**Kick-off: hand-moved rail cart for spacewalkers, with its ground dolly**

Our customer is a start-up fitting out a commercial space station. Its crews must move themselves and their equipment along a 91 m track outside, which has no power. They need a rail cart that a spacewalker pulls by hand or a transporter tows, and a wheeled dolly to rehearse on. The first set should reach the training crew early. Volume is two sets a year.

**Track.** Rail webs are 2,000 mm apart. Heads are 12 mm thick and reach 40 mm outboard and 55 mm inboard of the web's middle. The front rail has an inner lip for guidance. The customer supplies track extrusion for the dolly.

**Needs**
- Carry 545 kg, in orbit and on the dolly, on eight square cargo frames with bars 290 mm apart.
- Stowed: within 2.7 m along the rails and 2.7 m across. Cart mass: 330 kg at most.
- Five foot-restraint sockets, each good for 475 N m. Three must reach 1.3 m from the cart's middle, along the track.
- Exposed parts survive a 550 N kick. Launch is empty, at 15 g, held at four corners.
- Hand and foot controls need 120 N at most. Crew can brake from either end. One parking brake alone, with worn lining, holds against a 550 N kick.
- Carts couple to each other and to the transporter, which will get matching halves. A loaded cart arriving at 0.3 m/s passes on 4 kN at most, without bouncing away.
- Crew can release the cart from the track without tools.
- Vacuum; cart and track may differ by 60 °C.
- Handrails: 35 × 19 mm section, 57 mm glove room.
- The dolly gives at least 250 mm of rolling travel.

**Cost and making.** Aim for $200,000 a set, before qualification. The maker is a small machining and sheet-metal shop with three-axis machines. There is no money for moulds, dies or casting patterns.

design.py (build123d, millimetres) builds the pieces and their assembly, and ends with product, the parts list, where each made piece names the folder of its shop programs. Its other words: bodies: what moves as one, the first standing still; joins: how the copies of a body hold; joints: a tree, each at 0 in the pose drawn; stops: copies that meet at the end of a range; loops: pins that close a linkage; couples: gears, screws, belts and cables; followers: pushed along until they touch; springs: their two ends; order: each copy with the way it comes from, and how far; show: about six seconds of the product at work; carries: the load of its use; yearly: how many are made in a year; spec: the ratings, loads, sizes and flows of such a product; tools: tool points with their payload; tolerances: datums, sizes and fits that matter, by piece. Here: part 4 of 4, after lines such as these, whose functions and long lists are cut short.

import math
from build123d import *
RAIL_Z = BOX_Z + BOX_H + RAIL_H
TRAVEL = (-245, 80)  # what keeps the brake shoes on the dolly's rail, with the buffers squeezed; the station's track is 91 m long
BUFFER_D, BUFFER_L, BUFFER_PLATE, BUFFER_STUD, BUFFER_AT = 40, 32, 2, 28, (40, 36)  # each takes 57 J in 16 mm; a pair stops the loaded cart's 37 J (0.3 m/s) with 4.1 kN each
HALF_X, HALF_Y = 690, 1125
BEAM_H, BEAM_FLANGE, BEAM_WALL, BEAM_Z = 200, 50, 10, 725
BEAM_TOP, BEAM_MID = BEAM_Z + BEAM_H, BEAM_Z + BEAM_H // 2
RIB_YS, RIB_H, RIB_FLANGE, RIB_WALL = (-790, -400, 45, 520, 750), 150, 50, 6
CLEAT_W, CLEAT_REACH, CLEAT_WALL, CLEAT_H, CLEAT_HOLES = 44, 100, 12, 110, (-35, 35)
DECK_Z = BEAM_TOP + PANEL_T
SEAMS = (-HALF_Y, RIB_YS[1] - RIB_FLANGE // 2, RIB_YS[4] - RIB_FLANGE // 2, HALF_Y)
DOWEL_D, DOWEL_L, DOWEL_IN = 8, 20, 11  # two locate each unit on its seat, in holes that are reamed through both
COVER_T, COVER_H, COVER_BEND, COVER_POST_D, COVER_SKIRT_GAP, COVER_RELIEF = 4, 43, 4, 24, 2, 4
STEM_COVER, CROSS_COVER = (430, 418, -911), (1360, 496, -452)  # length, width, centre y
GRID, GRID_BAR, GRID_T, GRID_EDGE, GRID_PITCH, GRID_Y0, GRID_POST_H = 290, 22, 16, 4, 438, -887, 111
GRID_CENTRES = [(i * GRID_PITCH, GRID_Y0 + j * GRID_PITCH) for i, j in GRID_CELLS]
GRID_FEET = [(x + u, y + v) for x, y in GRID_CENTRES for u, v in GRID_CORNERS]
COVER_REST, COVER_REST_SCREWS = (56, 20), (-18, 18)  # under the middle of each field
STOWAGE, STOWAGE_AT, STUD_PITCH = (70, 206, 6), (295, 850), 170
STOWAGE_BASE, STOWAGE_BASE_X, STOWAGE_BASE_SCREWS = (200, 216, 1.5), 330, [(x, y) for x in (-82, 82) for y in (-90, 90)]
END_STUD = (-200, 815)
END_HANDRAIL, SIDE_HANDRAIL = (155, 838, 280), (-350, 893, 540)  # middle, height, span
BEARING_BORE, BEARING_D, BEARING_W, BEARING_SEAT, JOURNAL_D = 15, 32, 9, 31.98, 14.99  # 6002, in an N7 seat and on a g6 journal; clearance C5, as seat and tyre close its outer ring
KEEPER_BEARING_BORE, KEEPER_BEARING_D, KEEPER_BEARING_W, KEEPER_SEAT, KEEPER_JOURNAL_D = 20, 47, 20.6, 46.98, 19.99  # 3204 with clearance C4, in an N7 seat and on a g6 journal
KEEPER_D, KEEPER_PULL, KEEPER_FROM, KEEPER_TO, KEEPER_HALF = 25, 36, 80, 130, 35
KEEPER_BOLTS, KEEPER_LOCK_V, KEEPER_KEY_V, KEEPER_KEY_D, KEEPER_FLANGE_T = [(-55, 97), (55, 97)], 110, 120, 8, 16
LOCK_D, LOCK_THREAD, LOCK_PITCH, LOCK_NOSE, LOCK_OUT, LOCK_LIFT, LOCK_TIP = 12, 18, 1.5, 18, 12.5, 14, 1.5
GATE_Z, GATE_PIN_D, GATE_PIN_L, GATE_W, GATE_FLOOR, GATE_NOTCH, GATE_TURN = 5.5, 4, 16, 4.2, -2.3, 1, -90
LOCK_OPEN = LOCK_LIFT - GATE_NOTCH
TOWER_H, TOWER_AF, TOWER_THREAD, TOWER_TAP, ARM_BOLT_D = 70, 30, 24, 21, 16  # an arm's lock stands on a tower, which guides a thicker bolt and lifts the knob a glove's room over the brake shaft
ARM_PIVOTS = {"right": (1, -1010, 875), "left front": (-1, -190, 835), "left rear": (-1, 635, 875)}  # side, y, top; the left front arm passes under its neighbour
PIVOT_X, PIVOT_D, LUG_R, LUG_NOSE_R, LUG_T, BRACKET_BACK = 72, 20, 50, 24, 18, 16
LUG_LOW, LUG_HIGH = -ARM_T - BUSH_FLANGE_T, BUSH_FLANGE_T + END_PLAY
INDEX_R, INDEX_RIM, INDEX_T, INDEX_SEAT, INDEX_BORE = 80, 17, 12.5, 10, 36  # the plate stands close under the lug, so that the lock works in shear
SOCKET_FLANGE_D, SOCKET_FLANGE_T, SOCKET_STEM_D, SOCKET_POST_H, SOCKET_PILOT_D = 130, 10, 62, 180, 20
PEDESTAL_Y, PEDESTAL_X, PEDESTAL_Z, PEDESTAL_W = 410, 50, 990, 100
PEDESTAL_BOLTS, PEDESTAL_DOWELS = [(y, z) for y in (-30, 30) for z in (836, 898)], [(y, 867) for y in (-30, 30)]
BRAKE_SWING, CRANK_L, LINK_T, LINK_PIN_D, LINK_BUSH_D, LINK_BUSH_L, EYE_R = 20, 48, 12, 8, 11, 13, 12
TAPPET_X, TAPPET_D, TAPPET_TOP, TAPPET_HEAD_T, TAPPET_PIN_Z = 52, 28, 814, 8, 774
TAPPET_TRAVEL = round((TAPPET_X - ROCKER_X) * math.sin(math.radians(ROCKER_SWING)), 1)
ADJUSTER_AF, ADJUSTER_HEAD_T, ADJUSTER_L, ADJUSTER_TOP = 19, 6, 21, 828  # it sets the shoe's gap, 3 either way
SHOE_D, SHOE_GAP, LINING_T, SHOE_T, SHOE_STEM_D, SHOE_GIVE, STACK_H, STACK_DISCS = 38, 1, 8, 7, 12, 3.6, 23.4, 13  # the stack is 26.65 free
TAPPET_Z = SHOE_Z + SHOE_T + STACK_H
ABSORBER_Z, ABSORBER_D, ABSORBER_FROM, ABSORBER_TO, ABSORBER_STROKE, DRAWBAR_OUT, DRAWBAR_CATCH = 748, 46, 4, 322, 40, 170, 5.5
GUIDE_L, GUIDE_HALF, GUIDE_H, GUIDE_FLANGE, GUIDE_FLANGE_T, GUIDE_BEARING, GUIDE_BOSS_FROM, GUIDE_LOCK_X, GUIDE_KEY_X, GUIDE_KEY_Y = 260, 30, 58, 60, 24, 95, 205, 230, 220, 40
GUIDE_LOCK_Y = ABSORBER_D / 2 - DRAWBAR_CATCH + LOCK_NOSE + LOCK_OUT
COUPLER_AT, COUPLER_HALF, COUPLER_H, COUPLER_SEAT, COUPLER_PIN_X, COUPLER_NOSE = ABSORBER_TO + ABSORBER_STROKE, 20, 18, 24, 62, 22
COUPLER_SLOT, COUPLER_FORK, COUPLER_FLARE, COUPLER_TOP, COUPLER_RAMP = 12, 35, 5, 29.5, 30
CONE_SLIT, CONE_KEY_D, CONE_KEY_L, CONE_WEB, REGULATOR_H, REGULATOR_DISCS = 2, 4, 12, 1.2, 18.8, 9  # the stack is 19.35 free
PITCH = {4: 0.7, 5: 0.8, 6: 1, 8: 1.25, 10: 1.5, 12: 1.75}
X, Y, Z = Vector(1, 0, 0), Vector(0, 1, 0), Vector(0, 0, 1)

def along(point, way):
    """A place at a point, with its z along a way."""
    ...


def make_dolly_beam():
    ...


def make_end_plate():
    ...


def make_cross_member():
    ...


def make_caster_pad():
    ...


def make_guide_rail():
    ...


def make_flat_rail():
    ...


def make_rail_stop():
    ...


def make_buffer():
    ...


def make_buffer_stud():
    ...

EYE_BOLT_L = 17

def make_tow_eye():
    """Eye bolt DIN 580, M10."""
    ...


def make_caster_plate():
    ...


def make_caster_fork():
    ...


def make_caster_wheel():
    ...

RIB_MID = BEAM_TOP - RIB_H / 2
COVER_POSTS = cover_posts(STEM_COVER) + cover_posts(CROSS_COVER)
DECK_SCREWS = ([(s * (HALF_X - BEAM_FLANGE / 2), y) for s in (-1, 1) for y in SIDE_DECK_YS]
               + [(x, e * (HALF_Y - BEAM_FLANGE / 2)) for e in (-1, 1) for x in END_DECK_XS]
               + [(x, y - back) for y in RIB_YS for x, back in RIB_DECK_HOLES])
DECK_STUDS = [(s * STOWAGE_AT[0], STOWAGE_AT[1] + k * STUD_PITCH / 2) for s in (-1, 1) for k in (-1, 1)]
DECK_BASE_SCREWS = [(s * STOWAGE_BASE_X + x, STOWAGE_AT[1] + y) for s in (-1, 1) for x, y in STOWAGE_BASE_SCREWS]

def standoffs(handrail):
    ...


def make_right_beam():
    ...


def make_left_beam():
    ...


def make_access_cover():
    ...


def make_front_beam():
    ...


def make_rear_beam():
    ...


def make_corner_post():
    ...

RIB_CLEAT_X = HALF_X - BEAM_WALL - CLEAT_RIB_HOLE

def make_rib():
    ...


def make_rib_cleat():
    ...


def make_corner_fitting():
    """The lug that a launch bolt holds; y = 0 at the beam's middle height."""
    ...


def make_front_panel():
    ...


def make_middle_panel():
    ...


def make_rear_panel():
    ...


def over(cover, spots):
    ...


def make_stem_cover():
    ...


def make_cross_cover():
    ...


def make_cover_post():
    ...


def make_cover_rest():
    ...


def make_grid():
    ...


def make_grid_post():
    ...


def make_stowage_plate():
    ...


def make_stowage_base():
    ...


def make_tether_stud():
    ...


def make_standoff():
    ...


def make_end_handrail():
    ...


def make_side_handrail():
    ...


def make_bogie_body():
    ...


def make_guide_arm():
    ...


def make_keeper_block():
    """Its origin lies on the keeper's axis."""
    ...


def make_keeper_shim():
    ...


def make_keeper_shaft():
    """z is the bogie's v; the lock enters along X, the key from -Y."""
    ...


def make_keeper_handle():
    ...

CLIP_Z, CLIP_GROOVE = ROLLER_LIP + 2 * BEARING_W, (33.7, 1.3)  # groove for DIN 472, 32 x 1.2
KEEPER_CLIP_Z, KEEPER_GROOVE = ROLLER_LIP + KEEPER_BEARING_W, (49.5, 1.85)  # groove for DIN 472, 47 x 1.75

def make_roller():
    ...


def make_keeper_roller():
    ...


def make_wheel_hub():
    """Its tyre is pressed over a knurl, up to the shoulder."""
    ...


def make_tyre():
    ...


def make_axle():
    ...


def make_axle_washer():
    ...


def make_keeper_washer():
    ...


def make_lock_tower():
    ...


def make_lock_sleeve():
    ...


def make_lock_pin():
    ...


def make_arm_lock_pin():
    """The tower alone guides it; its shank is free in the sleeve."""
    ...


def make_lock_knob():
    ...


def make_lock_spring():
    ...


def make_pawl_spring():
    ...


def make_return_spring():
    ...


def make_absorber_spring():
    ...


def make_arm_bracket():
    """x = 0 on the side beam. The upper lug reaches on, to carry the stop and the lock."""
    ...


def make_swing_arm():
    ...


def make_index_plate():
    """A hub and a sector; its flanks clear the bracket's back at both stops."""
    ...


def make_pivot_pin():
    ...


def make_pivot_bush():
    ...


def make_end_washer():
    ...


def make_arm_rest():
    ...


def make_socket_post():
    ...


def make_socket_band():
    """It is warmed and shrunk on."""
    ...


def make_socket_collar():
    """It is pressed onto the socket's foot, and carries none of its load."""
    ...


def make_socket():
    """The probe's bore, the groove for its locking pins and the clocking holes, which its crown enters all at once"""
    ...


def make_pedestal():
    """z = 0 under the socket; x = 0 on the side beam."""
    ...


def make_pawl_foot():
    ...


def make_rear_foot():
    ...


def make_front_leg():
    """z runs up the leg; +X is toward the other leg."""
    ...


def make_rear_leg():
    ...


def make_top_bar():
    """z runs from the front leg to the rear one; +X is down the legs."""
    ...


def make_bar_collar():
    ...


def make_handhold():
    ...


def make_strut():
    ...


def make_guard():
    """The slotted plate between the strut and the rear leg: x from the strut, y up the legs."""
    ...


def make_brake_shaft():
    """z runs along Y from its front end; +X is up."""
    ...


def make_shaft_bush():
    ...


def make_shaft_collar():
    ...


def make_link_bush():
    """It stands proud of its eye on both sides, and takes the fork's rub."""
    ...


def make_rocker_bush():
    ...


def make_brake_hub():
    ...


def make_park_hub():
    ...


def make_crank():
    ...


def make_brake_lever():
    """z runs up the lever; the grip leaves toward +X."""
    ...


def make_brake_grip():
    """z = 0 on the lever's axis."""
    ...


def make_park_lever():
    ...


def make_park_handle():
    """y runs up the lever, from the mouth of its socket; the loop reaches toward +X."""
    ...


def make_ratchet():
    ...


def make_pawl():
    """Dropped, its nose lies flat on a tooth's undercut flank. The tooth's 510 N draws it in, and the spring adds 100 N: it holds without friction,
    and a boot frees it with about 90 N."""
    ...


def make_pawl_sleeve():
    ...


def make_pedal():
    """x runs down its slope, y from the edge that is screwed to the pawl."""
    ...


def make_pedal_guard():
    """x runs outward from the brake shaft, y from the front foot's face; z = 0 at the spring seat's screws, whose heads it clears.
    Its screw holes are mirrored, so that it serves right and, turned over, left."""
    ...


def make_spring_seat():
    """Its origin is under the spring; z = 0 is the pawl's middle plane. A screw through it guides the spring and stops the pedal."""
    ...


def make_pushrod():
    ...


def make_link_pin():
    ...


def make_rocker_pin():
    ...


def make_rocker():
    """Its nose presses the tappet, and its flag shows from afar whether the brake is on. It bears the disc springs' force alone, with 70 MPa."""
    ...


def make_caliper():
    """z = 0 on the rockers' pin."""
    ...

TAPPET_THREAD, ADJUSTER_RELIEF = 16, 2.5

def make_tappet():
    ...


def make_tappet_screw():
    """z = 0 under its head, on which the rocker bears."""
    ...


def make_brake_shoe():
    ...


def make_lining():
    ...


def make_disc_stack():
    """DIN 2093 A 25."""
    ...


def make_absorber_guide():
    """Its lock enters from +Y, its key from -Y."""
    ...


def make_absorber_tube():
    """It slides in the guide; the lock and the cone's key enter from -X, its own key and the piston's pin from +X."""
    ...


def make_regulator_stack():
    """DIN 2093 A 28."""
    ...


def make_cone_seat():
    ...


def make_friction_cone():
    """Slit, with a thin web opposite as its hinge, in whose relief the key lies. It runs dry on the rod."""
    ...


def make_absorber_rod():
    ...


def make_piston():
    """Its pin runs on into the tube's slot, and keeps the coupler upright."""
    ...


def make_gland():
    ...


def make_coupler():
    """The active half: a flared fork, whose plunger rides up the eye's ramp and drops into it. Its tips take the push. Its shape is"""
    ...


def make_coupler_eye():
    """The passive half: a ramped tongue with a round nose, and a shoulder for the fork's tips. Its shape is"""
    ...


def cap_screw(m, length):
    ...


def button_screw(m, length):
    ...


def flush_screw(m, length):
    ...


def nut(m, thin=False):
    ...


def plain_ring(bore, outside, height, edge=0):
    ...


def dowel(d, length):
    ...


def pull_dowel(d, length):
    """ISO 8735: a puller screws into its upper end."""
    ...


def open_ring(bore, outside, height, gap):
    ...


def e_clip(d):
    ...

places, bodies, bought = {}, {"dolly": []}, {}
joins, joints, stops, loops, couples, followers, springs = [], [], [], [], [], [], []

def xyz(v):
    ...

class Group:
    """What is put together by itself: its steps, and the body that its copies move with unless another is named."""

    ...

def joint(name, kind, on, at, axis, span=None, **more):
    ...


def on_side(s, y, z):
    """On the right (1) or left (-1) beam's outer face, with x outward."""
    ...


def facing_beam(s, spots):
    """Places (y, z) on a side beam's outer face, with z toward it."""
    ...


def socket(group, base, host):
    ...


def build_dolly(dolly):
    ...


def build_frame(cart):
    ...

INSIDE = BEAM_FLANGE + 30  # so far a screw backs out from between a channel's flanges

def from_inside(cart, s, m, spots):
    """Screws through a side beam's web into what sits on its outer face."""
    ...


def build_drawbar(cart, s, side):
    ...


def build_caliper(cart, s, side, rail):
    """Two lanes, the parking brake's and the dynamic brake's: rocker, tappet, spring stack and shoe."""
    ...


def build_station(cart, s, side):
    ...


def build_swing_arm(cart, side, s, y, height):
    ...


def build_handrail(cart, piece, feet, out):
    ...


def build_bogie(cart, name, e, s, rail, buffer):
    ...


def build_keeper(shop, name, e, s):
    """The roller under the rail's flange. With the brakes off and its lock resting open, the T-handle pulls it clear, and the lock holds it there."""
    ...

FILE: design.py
def build_deck(cart):
    deck = lambda spots, z=DECK_Z: [Pos(x, y, z) for x, y in spots]
    under = lambda spots: [along((x, y, BEAM_TOP), -Z) for x, y in spots]
    cart.put("Rib", [Location((0, y, RIB_MID), (0, 0, -90)) for y in RIB_YS], Z, RIB_H)
    cart.screw("Cap screw", 8, 18, [along((s * RIB_CLEAT_X, y - RIB_WALL, RIB_MID + z), -Y) for y in RIB_YS for s in (-1, 1) for z in CLEAT_HOLES], travel=INSIDE)
    for piece, y0, y1 in zip(("Front panel", "Middle panel", "Rear panel"), SEAMS, SEAMS[1:]):
        unit = Group(piece.lower(), "cart")
        unit.put(piece, Pos(0, 0, BEAM_TOP))
        if feet := [(x, y) for x, y in GRID_FEET if y0 < y < y1]:
            unit.put("Grid post", deck(feet), Z, 10)
            unit.screw("Cap screw", 6, 16, under(feet))
        else:
            top = DECK_Z + STOWAGE_BASE[2]
            unit.put("Stowage base", [Location((s * STOWAGE_BASE_X, STOWAGE_AT[1], DECK_Z), (0, 0, 90 - 90 * s)) for s in (-1, 1)], Z, 10)
            unit.screw("Button screw", 5, 12, deck(DECK_BASE_SCREWS, top))
            unit.put("Nut M5", under(DECK_BASE_SCREWS), -Z, 12)
            unit.put("Stowage plate", deck([(s * STOWAGE_AT[0], STOWAGE_AT[1]) for s in (-1, 1)], top), Z, 10)
            unit.put("Tether stud", deck(DECK_STUDS, top + STOWAGE[2]), Z, 10)
            unit.screw("Cap screw", 8, 25, under(DECK_STUDS))
        cart.fit(unit, Z, 20)
    cart.screw("Flush screw", 4, 12, deck(DECK_SCREWS))
    cart.put("Cover post", deck(COVER_POSTS), Z, 10)
    for piece, cover in (("Stem cover", STEM_COVER), ("Cross cover", CROSS_COVER)):
        unit, fields = Group(piece.lower(), "cart"), over(cover, GRID_CENTRES)
        unit.put(piece, Pos(0, cover[2], DECK_Z + COVER_H - COVER_T))
        unit.put("Cover rest", deck(fields), -Z, COVER_H)
        unit.screw("Button screw", 5, 12, deck([(x + u, y) for x, y in fields for u in COVER_REST_SCREWS], DECK_Z + COVER_H))
        cart.fit(unit, Z, GRID_POST_H + 5)
    cart.screw("Button screw", 5, 55, deck(COVER_POSTS, DECK_Z + COVER_H))
    cart.put("Nut M5", under([(x, y) for x, y in COVER_POSTS if abs(x) < HALF_X - BEAM_FLANGE and abs(y) < HALF_Y - BEAM_FLANGE]), -Z, 12)
    grids = cart.put("Grid", deck(GRID_CENTRES, DECK_Z + GRID_POST_H), Z, 10)
    cart.screw("Flush screw", 6, 30, deck(GRID_FEET, DECK_Z + GRID_POST_H + GRID_T))
    return grids


SIDES = ((1, "right"), (-1, "left"))
CORNERS = {"front left": (-1, -1), "front right": (-1, 1), "rear left": (1, -1), "rear right": (1, 1)}
shop, cart = Group("shop", "dolly"), Group("cart", "cart")
rails, buffers = build_dolly(shop)
build_frame(cart)
joint("travel", "slide", "dolly", (0, 0, RAIL_Z), X, TRAVEL, moves="cart")
pedestals = {}
for s, side in SIDES:
    build_drawbar(cart, s, side)
    build_caliper(cart, s, side, rails[1])
    stand = Group(f"{side} pedestal", "cart")
    pedestals[s] = stand.put("Pedestal", on_side(s, PEDESTAL_Y, PEDESTAL_Z))
    stand.dowels(pedestals[s], facing_beam(s, [(PEDESTAL_Y + y, z) for y, z in PEDESTAL_DOWELS]))
    cart.fit(stand, s * X, DOWEL_L)
    from_inside(cart, s, 10, [(PEDESTAL_Y + y, z) for y, z in PEDESTAL_BOLTS])
arm_sockets = [build_swing_arm(cart, side, *pivot) for side, pivot in ARM_PIVOTS.items()]
for s, side in SIDES:
    build_station(cart, s, side)
build_handrail(cart, "End handrail", [Vector(x, -HALF_Y, z) for x, z in standoffs(END_HANDRAIL)], -Y)
build_handrail(cart, "Side handrail", [Vector(HALF_X, y, z) for y, z in standoffs(SIDE_HANDRAIL)], X)
cart.put("Tether stud", along((END_STUD[0], -HALF_Y, END_STUD[1]), -Y), -Y, 10)
cart.screw("Cap screw", 8, 25, along((END_STUD[0], BEAM_WALL - HALF_Y, END_STUD[1]), Y), travel=INSIDE)
for name, (e, s) in CORNERS.items():
    build_bogie(cart, name, e, s, rails[e], buffers[e, -s])
grids = build_deck(cart)
fixed_sockets = [socket(cart, on_side(s, PEDESTAL_Y, PEDESTAL_Z) * Pos(PEDESTAL_X, 0, 0), pedestal) for s, pedestal in pedestals.items()]
shop.fit(cart, Z, 120)
for name, (e, s) in CORNERS.items():
    build_keeper(shop, name, e, s)


def placed(piece, shape):
    return [place * shape for place in places[piece]]


if __name__ == "__main__":
    assembly = Compound(children=[
        *placed("Dolly beam", make_dolly_beam()),  # Dolly beam
        *placed("Cross member", make_cross_member()),  # Cross member
        *placed("Caster pad", make_caster_pad()),  # Caster pad
        *placed("End plate", make_end_plate()),  # End plate
        *placed("Guide rail", make_guide_rail()),  # Guide rail
        *placed("Flat rail", make_flat_rail()),  # Flat rail
        *placed("Rail stop", make_rail_stop()),  # Rail stop
        *placed("Front beam", make_front_beam()),  # Front beam
        *placed("Right beam", make_right_beam()),  # Right beam
        *placed("Left beam", make_left_beam()),  # Left beam
        *placed("Rear beam", make_rear_beam()),  # Rear beam
        *placed("Corner post", make_corner_post()),  # Corner post
        *placed("Corner fitting", make_corner_fitting()),  # Corner fitting
        *placed("Rib cleat", make_rib_cleat()),  # Rib cleat
        *placed("Access cover", make_access_cover()),  # Access cover
        *placed("Absorber guide", make_absorber_guide()),  # Absorber guide
        *placed("Absorber rod", make_absorber_rod()),  # Absorber rod
        *placed("Piston", make_piston()),  # Piston
        *placed("Absorber tube", make_absorber_tube()),  # Absorber tube
        *placed("Absorber spring", make_absorber_spring()),  # Absorber spring
        *placed("Friction cone", make_friction_cone()),  # Friction cone
        *placed("Cone seat", make_cone_seat()),  # Cone seat
        *placed("Gland", make_gland()),  # Gland
        *placed("Coupler", make_coupler()),  # Coupler
        *placed("Coupler eye", make_coupler_eye()),  # Coupler eye
        *placed("Lock sleeve", make_lock_sleeve()),  # Lock sleeve
        *placed("Lock spring", make_lock_spring()),  # Lock spring
        *placed("Lock pin", make_lock_pin()),  # Lock pin
        *placed("Lock knob", make_lock_knob()),  # Lock knob
        *placed("Caliper", make_caliper()),  # Caliper
        *placed("Return spring", make_return_spring()),  # Return spring
        *placed("Tappet", make_tappet()),  # Tappet
        *placed("Brake shoe", make_brake_shoe()),  # Brake shoe
        *placed("Lining", make_lining()),  # Lining
        *placed("Tappet screw", make_tappet_screw()),  # Tappet screw
        *placed("Rocker", make_rocker()),  # Rocker
        *placed("Rocker bush", make_rocker_bush()),  # Rocker bush
        *placed("Link bush", make_link_bush()),  # Link bush
        *placed("Rocker pin", make_rocker_pin()),  # Rocker pin
        *placed("Pedestal", make_pedestal()),  # Pedestal
        *placed("Swing arm", make_swing_arm()),  # Swing arm
        *placed("Index plate", make_index_plate()),  # Index plate
        *placed("Pivot bush", make_pivot_bush()),  # Pivot bush
        *placed("Socket post", make_socket_post()),  # Socket post
        *placed("Socket band", make_socket_band()),  # Socket band
        *placed("Socket collar", make_socket_collar()),  # Socket collar
        *placed("Socket", make_socket()),  # Socket
        *placed("Arm bracket", make_arm_bracket()),  # Arm bracket
        *placed("Pivot pin", make_pivot_pin()),  # Pivot pin
        *placed("End washer", make_end_washer()),  # End washer
        *placed("Lock tower", make_lock_tower()),  # Lock tower
        *placed("Arm lock pin", make_arm_lock_pin()),  # Arm lock pin
        *placed("Arm rest", make_arm_rest()),  # Arm rest
        *placed("Brake shaft", make_brake_shaft()),  # Brake shaft
        *placed("Park hub", make_park_hub()),  # Park hub
        *placed("Ratchet", make_ratchet()),  # Ratchet
        *placed("Shaft collar", make_shaft_collar()),  # Shaft collar
        *placed("Pawl foot", make_pawl_foot()),  # Pawl foot
        *placed("Shaft bush", make_shaft_bush()),  # Shaft bush
        *placed("Rear foot", make_rear_foot()),  # Rear foot
        *placed("Crank", make_crank()),  # Crank
        *placed("Spring seat", make_spring_seat()),  # Spring seat
        *placed("Pawl spring", make_pawl_spring()),  # Pawl spring
        *placed("Pawl sleeve", make_pawl_sleeve()),  # Pawl sleeve
        *placed("Pawl", make_pawl()),  # Pawl
        *placed("Pedal", make_pedal()),  # Pedal
        *placed("Pedal guard", make_pedal_guard()),  # Pedal guard
        *placed("Top bar", make_top_bar()),  # Top bar
        *placed("Bar collar", make_bar_collar()),  # Bar collar
        *placed("Strut", make_strut()),  # Strut
        *placed("Rear leg", make_rear_leg()),  # Rear leg
        *placed("Front leg", make_front_leg()),  # Front leg
        *placed("Handhold", make_handhold()),  # Handhold
        *placed("Guard", make_guard()),  # Guard
        *placed("Park lever", make_park_lever()),  # Park lever
        *placed("Park handle", make_park_handle()),  # Park handle
        *placed("Pushrod", make_pushrod()),  # Pushrod
        *placed("Link pin", make_link_pin()),  # Link pin
        *placed("Brake lever", make_brake_lever()),  # Brake lever
        *placed("Brake grip", make_brake_grip()),  # Brake grip
        *placed("Brake hub", make_brake_hub()),  # Brake hub
        *placed("Standoff", make_standoff()),  # Standoff
        *placed("End handrail", make_end_handrail()),  # End handrail
        *placed("Side handrail", make_side_handrail()),  # Side handrail
        *placed("Tether stud", make_tether_stud()),  # Tether stud
        *placed("Bogie body", make_bogie_body()),  # Bogie body
        *placed("Wheel hub", make_wheel_hub()),  # Wheel hub
        *placed("Tyre", make_tyre()),  # Tyre
        *placed("Axle", make_axle()),  # Axle
        *placed("Axle washer", make_axle_washer()),  # Axle washer
        *placed("Guide arm", make_guide_arm()),  # Guide arm
        *placed("Roller", make_roller()),  # Roller
        *placed("Rib", make_rib()),  # Rib
        *placed("Front panel", make_front_panel()),  # Front panel
        *placed("Grid post", make_grid_post()),  # Grid post
        *placed("Middle panel", make_middle_panel()),  # Middle panel
        *placed("Rear panel", make_rear_panel()),  # Rear panel
        *placed("Stowage base", make_stowage_base()),  # Stowage base
        *placed("Stowage plate", make_stowage_plate()),  # Stowage plate
        *placed("Cover post", make_cover_post()),  # Cover post
        *placed("Cover rest", make_cover_rest()),  # Cover rest
        *placed("Stem cover", make_stem_cover()),  # Stem cover
        *placed("Cross cover", make_cross_cover()),  # Cross cover
        *placed("Grid", make_grid()),  # Grid
        *placed("Keeper shaft", make_keeper_shaft()),  # Keeper shaft
        *placed("Keeper roller", make_keeper_roller()),  # Keeper roller
        *placed("Keeper washer", make_keeper_washer()),  # Keeper washer
        *placed("Keeper block", make_keeper_block()),  # Keeper block
        *placed("Keeper shim", make_keeper_shim()),  # Keeper shim
        *placed("Keeper handle", make_keeper_handle()),  # Keeper handle
        *placed("Bearing inner ring", plain_ring(BEARING_BORE, 20.4, BEARING_W)),  # Bearing inner ring
        *placed("Bearing outer ring", plain_ring(21, BEARING_D, BEARING_W, 0.3)),  # Bearing outer ring
        *placed("Buffer", make_buffer()),  # Buffer
        *placed("Buffer stud", make_buffer_stud()),  # Buffer stud
        *placed("Button screw M5x12", button_screw(5, 12)),  # Button screw M5x12
        *placed("Button screw M5x55", button_screw(5, 55)),  # Button screw M5x55
        *placed("Button screw M8x20", button_screw(8, 20)),  # Button screw M8x20
        *placed("Button screw M8x45", button_screw(8, 45)),  # Button screw M8x45
        *placed("Cap screw M5x65", cap_screw(5, 65)),  # Cap screw M5x65
        *placed("Cap screw M6x16", cap_screw(6, 16)),  # Cap screw M6x16
        *placed("Cap screw M8x18", cap_screw(8, 18)),  # Cap screw M8x18
        *placed("Cap screw M8x25", cap_screw(8, 25)),  # Cap screw M8x25
        *placed("Cap screw M8x30", cap_screw(8, 30)),  # Cap screw M8x30
        *placed("Cap screw M8x35", cap_screw(8, 35)),  # Cap screw M8x35
        *placed("Cap screw M8x45", cap_screw(8, 45)),  # Cap screw M8x45
        *placed("Cap screw M10x25", cap_screw(10, 25)),  # Cap screw M10x25
        *placed("Cap screw M10x30", cap_screw(10, 30)),  # Cap screw M10x30
        *placed("Cap screw M10x45", cap_screw(10, 45)),  # Cap screw M10x45
        *placed("Cap screw M10x70", cap_screw(10, 70)),  # Cap screw M10x70
        *placed("Cap screw M12x25", cap_screw(12, 25)),  # Cap screw M12x25
        *placed("Caster fork", make_caster_fork()),  # Caster fork
        *placed("Caster plate", make_caster_plate()),  # Caster plate
        *placed("Caster wheel", make_caster_wheel()),  # Caster wheel
        *placed("Circlip", open_ring(28, CLIP_GROOVE[0], 1.2, 6)),  # Circlip
        *placed("Disc spring stack", make_disc_stack()),  # Disc spring stack
        *placed("Dowel 3x30", dowel(3, 30)),  # Dowel 3x30
        *placed("Dowel 4x12", dowel(4, 12)),  # Dowel 4x12
        *placed("Dowel 4x16", dowel(4, 16)),  # Dowel 4x16
        *placed("Dowel 5x22", dowel(5, 22)),  # Dowel 5x22
        *placed("Dowel 5x26", dowel(5, 26)),  # Dowel 5x26
        *placed("Dowel 5x36", dowel(5, 36)),  # Dowel 5x36
        *placed("Dowel 6x26", dowel(6, 26)),  # Dowel 6x26
        *placed("Dowel 6x40", dowel(6, 40)),  # Dowel 6x40
        *placed("Dowel 8x20", dowel(8, 20)),  # Dowel 8x20
        *placed("Dowel 8x36", dowel(8, 36)),  # Dowel 8x36
        *placed("Dowel 8x50", dowel(8, 50)),  # Dowel 8x50
        *placed("Dowel 10x30", dowel(10, 30)),  # Dowel 10x30
        *placed("Dowel 12x40", dowel(12, 40)),  # Dowel 12x40
        *placed("Dowel 12x60", dowel(12, 60)),  # Dowel 12x60
        *placed("Dowel 20x120", dowel(20, 120)),  # Dowel 20x120
        *placed("E clip 6", e_clip(8)),  # E clip 6
        *placed("E clip 8", e_clip(10)),  # E clip 8
        *placed("Flush screw M4x12", flush_screw(4, 12)),  # Flush screw M4x12
        *placed("Flush screw M5x12", flush_screw(5, 12)),  # Flush screw M5x12
        *placed("Flush screw M6x30", flush_screw(6, 30)),  # Flush screw M6x30
        *placed("Flush screw M8x22", flush_screw(8, 22)),  # Flush screw M8x22
        *placed("Flush screw M8x25", flush_screw(8, 25)),  # Flush screw M8x25
        *placed("Keeper bearing inner ring", plain_ring(KEEPER_BEARING_BORE, 28, KEEPER_BEARING_W)),  # Keeper bearing inner ring
        *placed("Keeper bearing outer ring", plain_ring(28.6, KEEPER_BEARING_D, KEEPER_BEARING_W, 1)),  # Keeper bearing outer ring
        *placed("Keeper circlip", open_ring(41.5, KEEPER_GROOVE[0], 1.75, 8)),  # Keeper circlip
        *placed("Nut M5", nut(5)),  # Nut M5
        *placed("Nut M10", nut(10)),  # Nut M10
        *placed("Pull dowel 8x20", pull_dowel(8, 20)),  # Pull dowel 8x20
        *placed("Pull dowel 12x30", pull_dowel(12, 30)),  # Pull dowel 12x30
        *placed("Regulator stack", make_regulator_stack()),  # Regulator stack
        *placed("Thin nut M10", nut(10, thin=True)),  # Thin nut M10
        *placed("Tow eye", make_tow_eye()),  # Tow eye
    ])

AL6061, AL7075, AL5052, SS303, SS420, BRONZE = "aluminium 6061-T6", "aluminium 7075-T6", "aluminium 5052-H32", "stainless steel 303", "stainless steel 420", "phosphor bronze"
GREY, DECK, BRIGHT, GOLD, OLIVE, STEEL = "#b4b3b2 anodised aluminium", "#a5a194 anodised aluminium", "aluminium", "#d9941e anodised aluminium", "#8b8965 anodised aluminium", "stainless steel"
MADE = [
    (AL6061, OLIVE, "Dolly beam, End plate, Caster pad, Guide rail, Flat rail, Rail stop"),
    (AL6061, "#6e7068 anodised aluminium", "Cross member"),
    (AL7075, GREY, "Right beam, Left beam, Front beam, Rear beam, Corner post, Corner fitting, Bogie body, Guide arm, Keeper block, Arm bracket, Swing arm, Pedestal, Pawl foot, Rear foot, Brake hub, Park hub, Crank, Pushrod, Caliper, Coupler, Absorber guide, Lock tower"),
    (AL7075, BRIGHT, "Keeper handle, Brake lever, Brake grip, Park lever"),
    (AL6061, GREY, "Rib, Rib cleat, Stowage plate, Spring seat, Guard, Park handle, Socket collar, Access cover, Stowage base"),
    (AL6061, DECK, "Front panel, Middle panel, Rear panel"),
    (AL5052, "#aeaca4 anodised aluminium", "Stem cover, Cross cover, Pedal guard"),
    (AL6061, BRIGHT, "Cover post, Grid, Grid post, Lock knob, Arm rest, Front leg, Rear leg, Top bar, Handhold, Strut, Pedal, Cover rest, Bar collar"),
    (AL6061, GOLD, "Standoff, End handrail, Side handrail"),
    (AL7075, "#b39b3c anodised aluminium", "Socket post, Absorber tube"),
    (SS303, STEEL, "Tether stud, Socket band, End washer, Shaft collar, Cone seat, Absorber rod"),
    ("stainless steel 304", STEEL, "Axle washer, Keeper shim, Keeper washer"),
    (SS420, STEEL, "Keeper shaft, Roller, Wheel hub, Axle, Lock pin, Index plate, Pivot pin, Brake shaft, Ratchet, Pawl, Link pin, Rocker pin, Rocker, Tappet screw, Brake shoe, Socket, Coupler eye, Keeper roller, Arm lock pin"),
    (BRONZE, "nickel", "Lock sleeve"),
    (BRONZE, "bronze", "Pivot bush, Shaft bush, Link bush, Pawl sleeve, Tappet, Friction cone, Piston, Gland, Rocker bush"),
    ("phenolic laminate", "#6b4a2a plastic", "Tyre"),
    ("stainless steel 304", STEEL, "Lock spring, Pawl spring, Return spring, Absorber spring"),
]
CASTER, BUFFER = "swivel caster 250 mm, 500 kg, with wheel lock", "rubber crane buffer 40 x 32 with M8 stud, 57 J"
BEARING = {"bought": "BEARING 6002 ZZ, clearance C5, stainless 440C, dry-lubricated for vacuum", "material": "stainless steel 440C", "finish": STEEL}
KEEPER_BEARING = BEARING | {"bought": "double-row angular contact ball bearing 3204 ZZ, 20 x 47 x 20.6, clearance C4, stainless 440C, dry-lubricated for vacuum, static rating 10 kN"}
pieces = {name: {"folder": name.lower().replace(" ", "_"), "material": material, "finish": finish} for material, finish, names in MADE for name in names.split(", ")}
pieces |= {name: {"bought": standard, "finish": STEEL} for name, standard in bought.items()}
pieces |= {
    "Nut M5": {"bought": "ISO4032 M5", "finish": STEEL},
    "Nut M10": {"bought": "ISO4032 M10", "finish": STEEL},
    "Thin nut M10": {"bought": "ISO4035 M10", "finish": STEEL},
    **{f"Dowel {d}x{length}": {"bought": f"hardened dowel pin ISO 8734, {d} x {length}", "material": SS420, "finish": STEEL, "grams": grams} for d, length, grams in ((8, 50, 19), (10, 30, 18), (12, 40, 35), (12, 60, 52), (20, 120, 290))},
    **{f"Pull dowel {d}x{length}": {"bought": f"hardened dowel pin with extraction thread ISO 8735, {d} x {length}", "material": SS420, "finish": STEEL, "grams": grams} for d, length, grams in ((8, 20, 6), (12, 30, 24))},
    "E clip 6": {"bought": "DIN6799 6", "finish": STEEL},
    "E clip 8": {"bought": "DIN6799 8", "finish": STEEL},
    "Bearing inner ring": BEARING | {"grams": 11},
    "Bearing outer ring": BEARING | {"grams": 19},
    "Circlip": {"bought": "retaining ring DIN 472, 32 x 1.2", "material": "stainless spring steel 301", "finish": STEEL, "grams": 2.2, "flexible": True},
    "Keeper bearing inner ring": KEEPER_BEARING | {"grams": 50},
    "Keeper bearing outer ring": KEEPER_BEARING | {"grams": 110},
    "Keeper circlip": {"bought": "retaining ring DIN 472, 47 x 1.75", "material": "stainless spring steel 301", "finish": STEEL, "grams": 6.1, "flexible": True},
    "Disc spring stack": {"bought": f"disc spring stack, {STACK_DISCS} x DIN 2093 A 25", "material": "stainless spring steel 301", "finish": STEEL, "grams": 57},
    "Regulator stack": {"bought": f"disc spring stack, {REGULATOR_DISCS} x DIN 2093 A 28", "material": "stainless spring steel 301", "finish": STEEL, "grams": 48},
    "Lining": {"bought": "brake lining puck 38 x 8, moulded friction material for vacuum, friction 0.45", "material": "friction material", "finish": "#4a4038 plastic", "grams": 17},
    "Buffer": {"bought": BUFFER, "material": "rubber", "finish": "black rubber", "grams": 45},
    "Buffer stud": {"bought": BUFFER, "material": "mild steel S235", "finish": "zinc steel", "grams": 30},
    "Tow eye": {"bought": "eye bolt DIN 580 M10", "material": "stainless steel 316", "finish": STEEL, "grams": 110},
    "Caster plate": {"bought": CASTER, "material": "mild steel S235", "finish": "zinc steel", "grams": 1900},
    "Caster fork": {"bought": CASTER, "material": "mild steel S235", "finish": "zinc steel", "grams": 2600},
    "Caster wheel": {"bought": CASTER, "material": "rubber", "finish": "black rubber", "grams": 3000},
}


def thread(male, d, pitch, start, end):
    return {"male": male, "d": d, "pitch": pitch, "from": xyz(start), "to": xyz(end)}


pieces["Lock sleeve"]["threads"] = [thread(True, LOCK_THREAD, LOCK_PITCH, (0, 0, -3), (0, 0, -LOCK_NOSE))]
pieces["Tappet screw"]["threads"] = [thread(True, 10, PITCH[10], (0, 0, -ADJUSTER_RELIEF), (0, 0, -ADJUSTER_L))]
pieces["Tappet"]["threads"] = [thread(False, 10, PITCH[10], *[(0, 0, TAPPET_TOP - TAPPET_Z - z) for z in (0, TAPPET_THREAD)])]
pieces["Keeper block"]["threads"] = [thread(False, LOCK_THREAD, LOCK_PITCH, *[(k * x, KEEPER_LOCK_V, 0) for x in (KEEPER_HALF, KEEPER_HALF - LOCK_NOSE)]) for k in (-1, 1)]
pieces["Lock tower"]["threads"] = [thread(True, TOWER_THREAD, LOCK_PITCH, (0, 0, -3), (0, 0, -LOCK_NOSE)), thread(False, LOCK_THREAD, LOCK_PITCH, (0, 0, TOWER_H), (0, 0, TOWER_H - TOWER_TAP))]
pieces["Arm bracket"]["threads"] = [thread(False, TOWER_THREAD, LOCK_PITCH, *[(PIVOT_X + INDEX_R, 0, LUG_HIGH + z) for z in (LUG_T, 0)])]
pieces["Absorber guide"]["threads"] = [thread(False, LOCK_THREAD, LOCK_PITCH, *[(GUIDE_LOCK_X, GUIDE_LOCK_Y - y, 0) for y in (0, LOCK_NOSE)])]
pieces["Coupler"]["threads"] = [thread(False, LOCK_THREAD, LOCK_PITCH, *[(COUPLER_PIN_X, 0, COUPLER_TOP - z) for z in (0, LOCK_NOSE)])]
pieces["Buffer stud"]["threads"] = [thread(True, 8, PITCH[8], (0, 0, 0), (0, 0, -BUFFER_STUD))]
pieces["Tow eye"]["threads"] = [thread(True, 10, PITCH[10], (0, 0, 0), (0, 0, -EYE_BOLT_L))]


def both(joint_name, value):
    return {f"{side} {joint_name}": value for _, side in SIDES}


def through_gate(names, opening):
    lifts = (GATE_NOTCH, LOCK_LIFT, LOCK_OPEN) if opening else (LOCK_LIFT, GATE_NOTCH, 0)
    moves = (("slide", lifts[0]), ("turn", GATE_TURN), ("slide", lifts[1]), ("turn", 0), ("slide", lifts[2]))
    return [{"move": {f"{name} lock.{part}": value for name in names}, "seconds": 0.08} for part, value in moves]


ARMS, KEEPERS, DRAWBARS = [f"{side} arm" for side in ARM_PIVOTS], [f"{corner} keeper" for corner in CORNERS], list(both("drawbar", 0))
PAYLOAD_KG, KICK, SHOE_FORCE, CARGO_PUSH = 545, 550, 2780, 1600
RESTRAINT_REACH = 860  # a kick so far above a socket gives its 475 N m
ARM_TORQUE, KEEPER_FORCE = 865, 6300  # N m and N

# Two round dowels go in only where their holes were made together. Before they are coated, these pieces are screwed up and aligned, and their dowel holes are
# drilled and reamed through both with the undersize reamer. They are then parted, the holes that slip are reamed to size, and the pair is marked and kept together.
ON_SIDE_BEAMS = ("Corner post", "Corner fitting", "Absorber guide", "Arm bracket", "Pedestal", "Caliper", "Pawl foot", "Rear foot")
PAIRS = [*([beam, unit] for beam in ("Right beam", "Left beam") for unit in ON_SIDE_BEAMS), *([piece, "Corner post"] for piece in ("Front beam", "Rear beam", "Corner fitting")),
         ["Swing arm", "Index plate"], *([piece, "Socket post"] for piece in ("Swing arm", "Pedestal", "Socket"))]
product = {
    "name": "CETA cart (space station rail cart) on its ground dolly",
    "yearly": 2,
    "pieces": pieces,
    "bodies": bodies,
    "joins": joins,
    "joints": joints,
    "stops": stops,
    "loops": loops,
    "couples": couples,
    "followers": followers,
    "springs": springs,
    # The cart has no supply, motor, board or sensor, and so no drives and no cables: hands and the transporter's tow move it.
    "tools": [{"on": "Middle panel-1", "at": [0, 0, DECK_Z], "payload_kg": PAYLOAD_KG}],
    "carries": [{"on": grids, "newtons": round(9.81 * PAYLOAD_KG)}, {"on": grids, "newtons": CARGO_PUSH, "way": xyz(X)},
                *({"on": [seat], "newtons": KICK} for seat in arm_sockets), {"on": arm_sockets[:1], "newtons": KICK, "way": xyz(X)}],
    "spec": {
        "size": [2500, 2360, None],
        "grams": 286000 + 124000,  # the cart, and an estimate for its dolly
        "work": [{"drive": f"{side} {kind} brake", "by": "hand", "out": f"{side} {kind} tappet", "travel": TAPPET_TRAVEL, "newtons": SHOE_FORCE} for _, side in SIDES for kind in ("dynamic", "parking")],
        "loads": [*({"joint": f"right {lever}", "newtons": KICK} for lever in ("dynamic brake", "parking brake", "pedal")),  # the left side has the same pieces
                  {"joint": "right arm", "newton_metres": ARM_TORQUE}, {"on": "Keeper roller-4", "newtons": KEEPER_FORCE, "way": xyz(-Z)},
                  {"on": fixed_sockets[0], "newtons": KICK, "way": xyz(Y), "at": [HALF_X + PEDESTAL_X, PEDESTAL_Y, PEDESTAL_Z + SOCKET_POST_H + RESTRAINT_REACH]}],
    },
    "tolerances": {"together": PAIRS},
    "order": shop.steps,
    "show": [
        *through_gate([*DRAWBARS, *ARMS, "coupler"], True),
        {"move": both("drawbar", DRAWBAR_OUT) | dict(zip(ARMS, (120, 120, 90))), "seconds": 1.6},
        *through_gate([*DRAWBARS, *ARMS, "coupler"], False),
        {"move": {"travel": TRAVEL[0] + 10}, "seconds": 0.8},
        {"move": {"travel": TRAVEL[1] - 10}, "seconds": 1},
        {"move": both("dynamic brake", BRAKE_SWING) | {"right absorber": ABSORBER_STROKE}, "seconds": 0.4},
        {"move": both("parking brake", BRAKE_SWING) | both("dynamic brake", 0) | {"right absorber": 0}, "seconds": 0.5},
        {"move": both("parking brake", 0), "seconds": 0.3},
        *through_gate(KEEPERS, True),
        {"move": {keeper: KEEPER_PULL for keeper in KEEPERS}, "seconds": 0.5},
        *through_gate(KEEPERS, False),
    ],
}
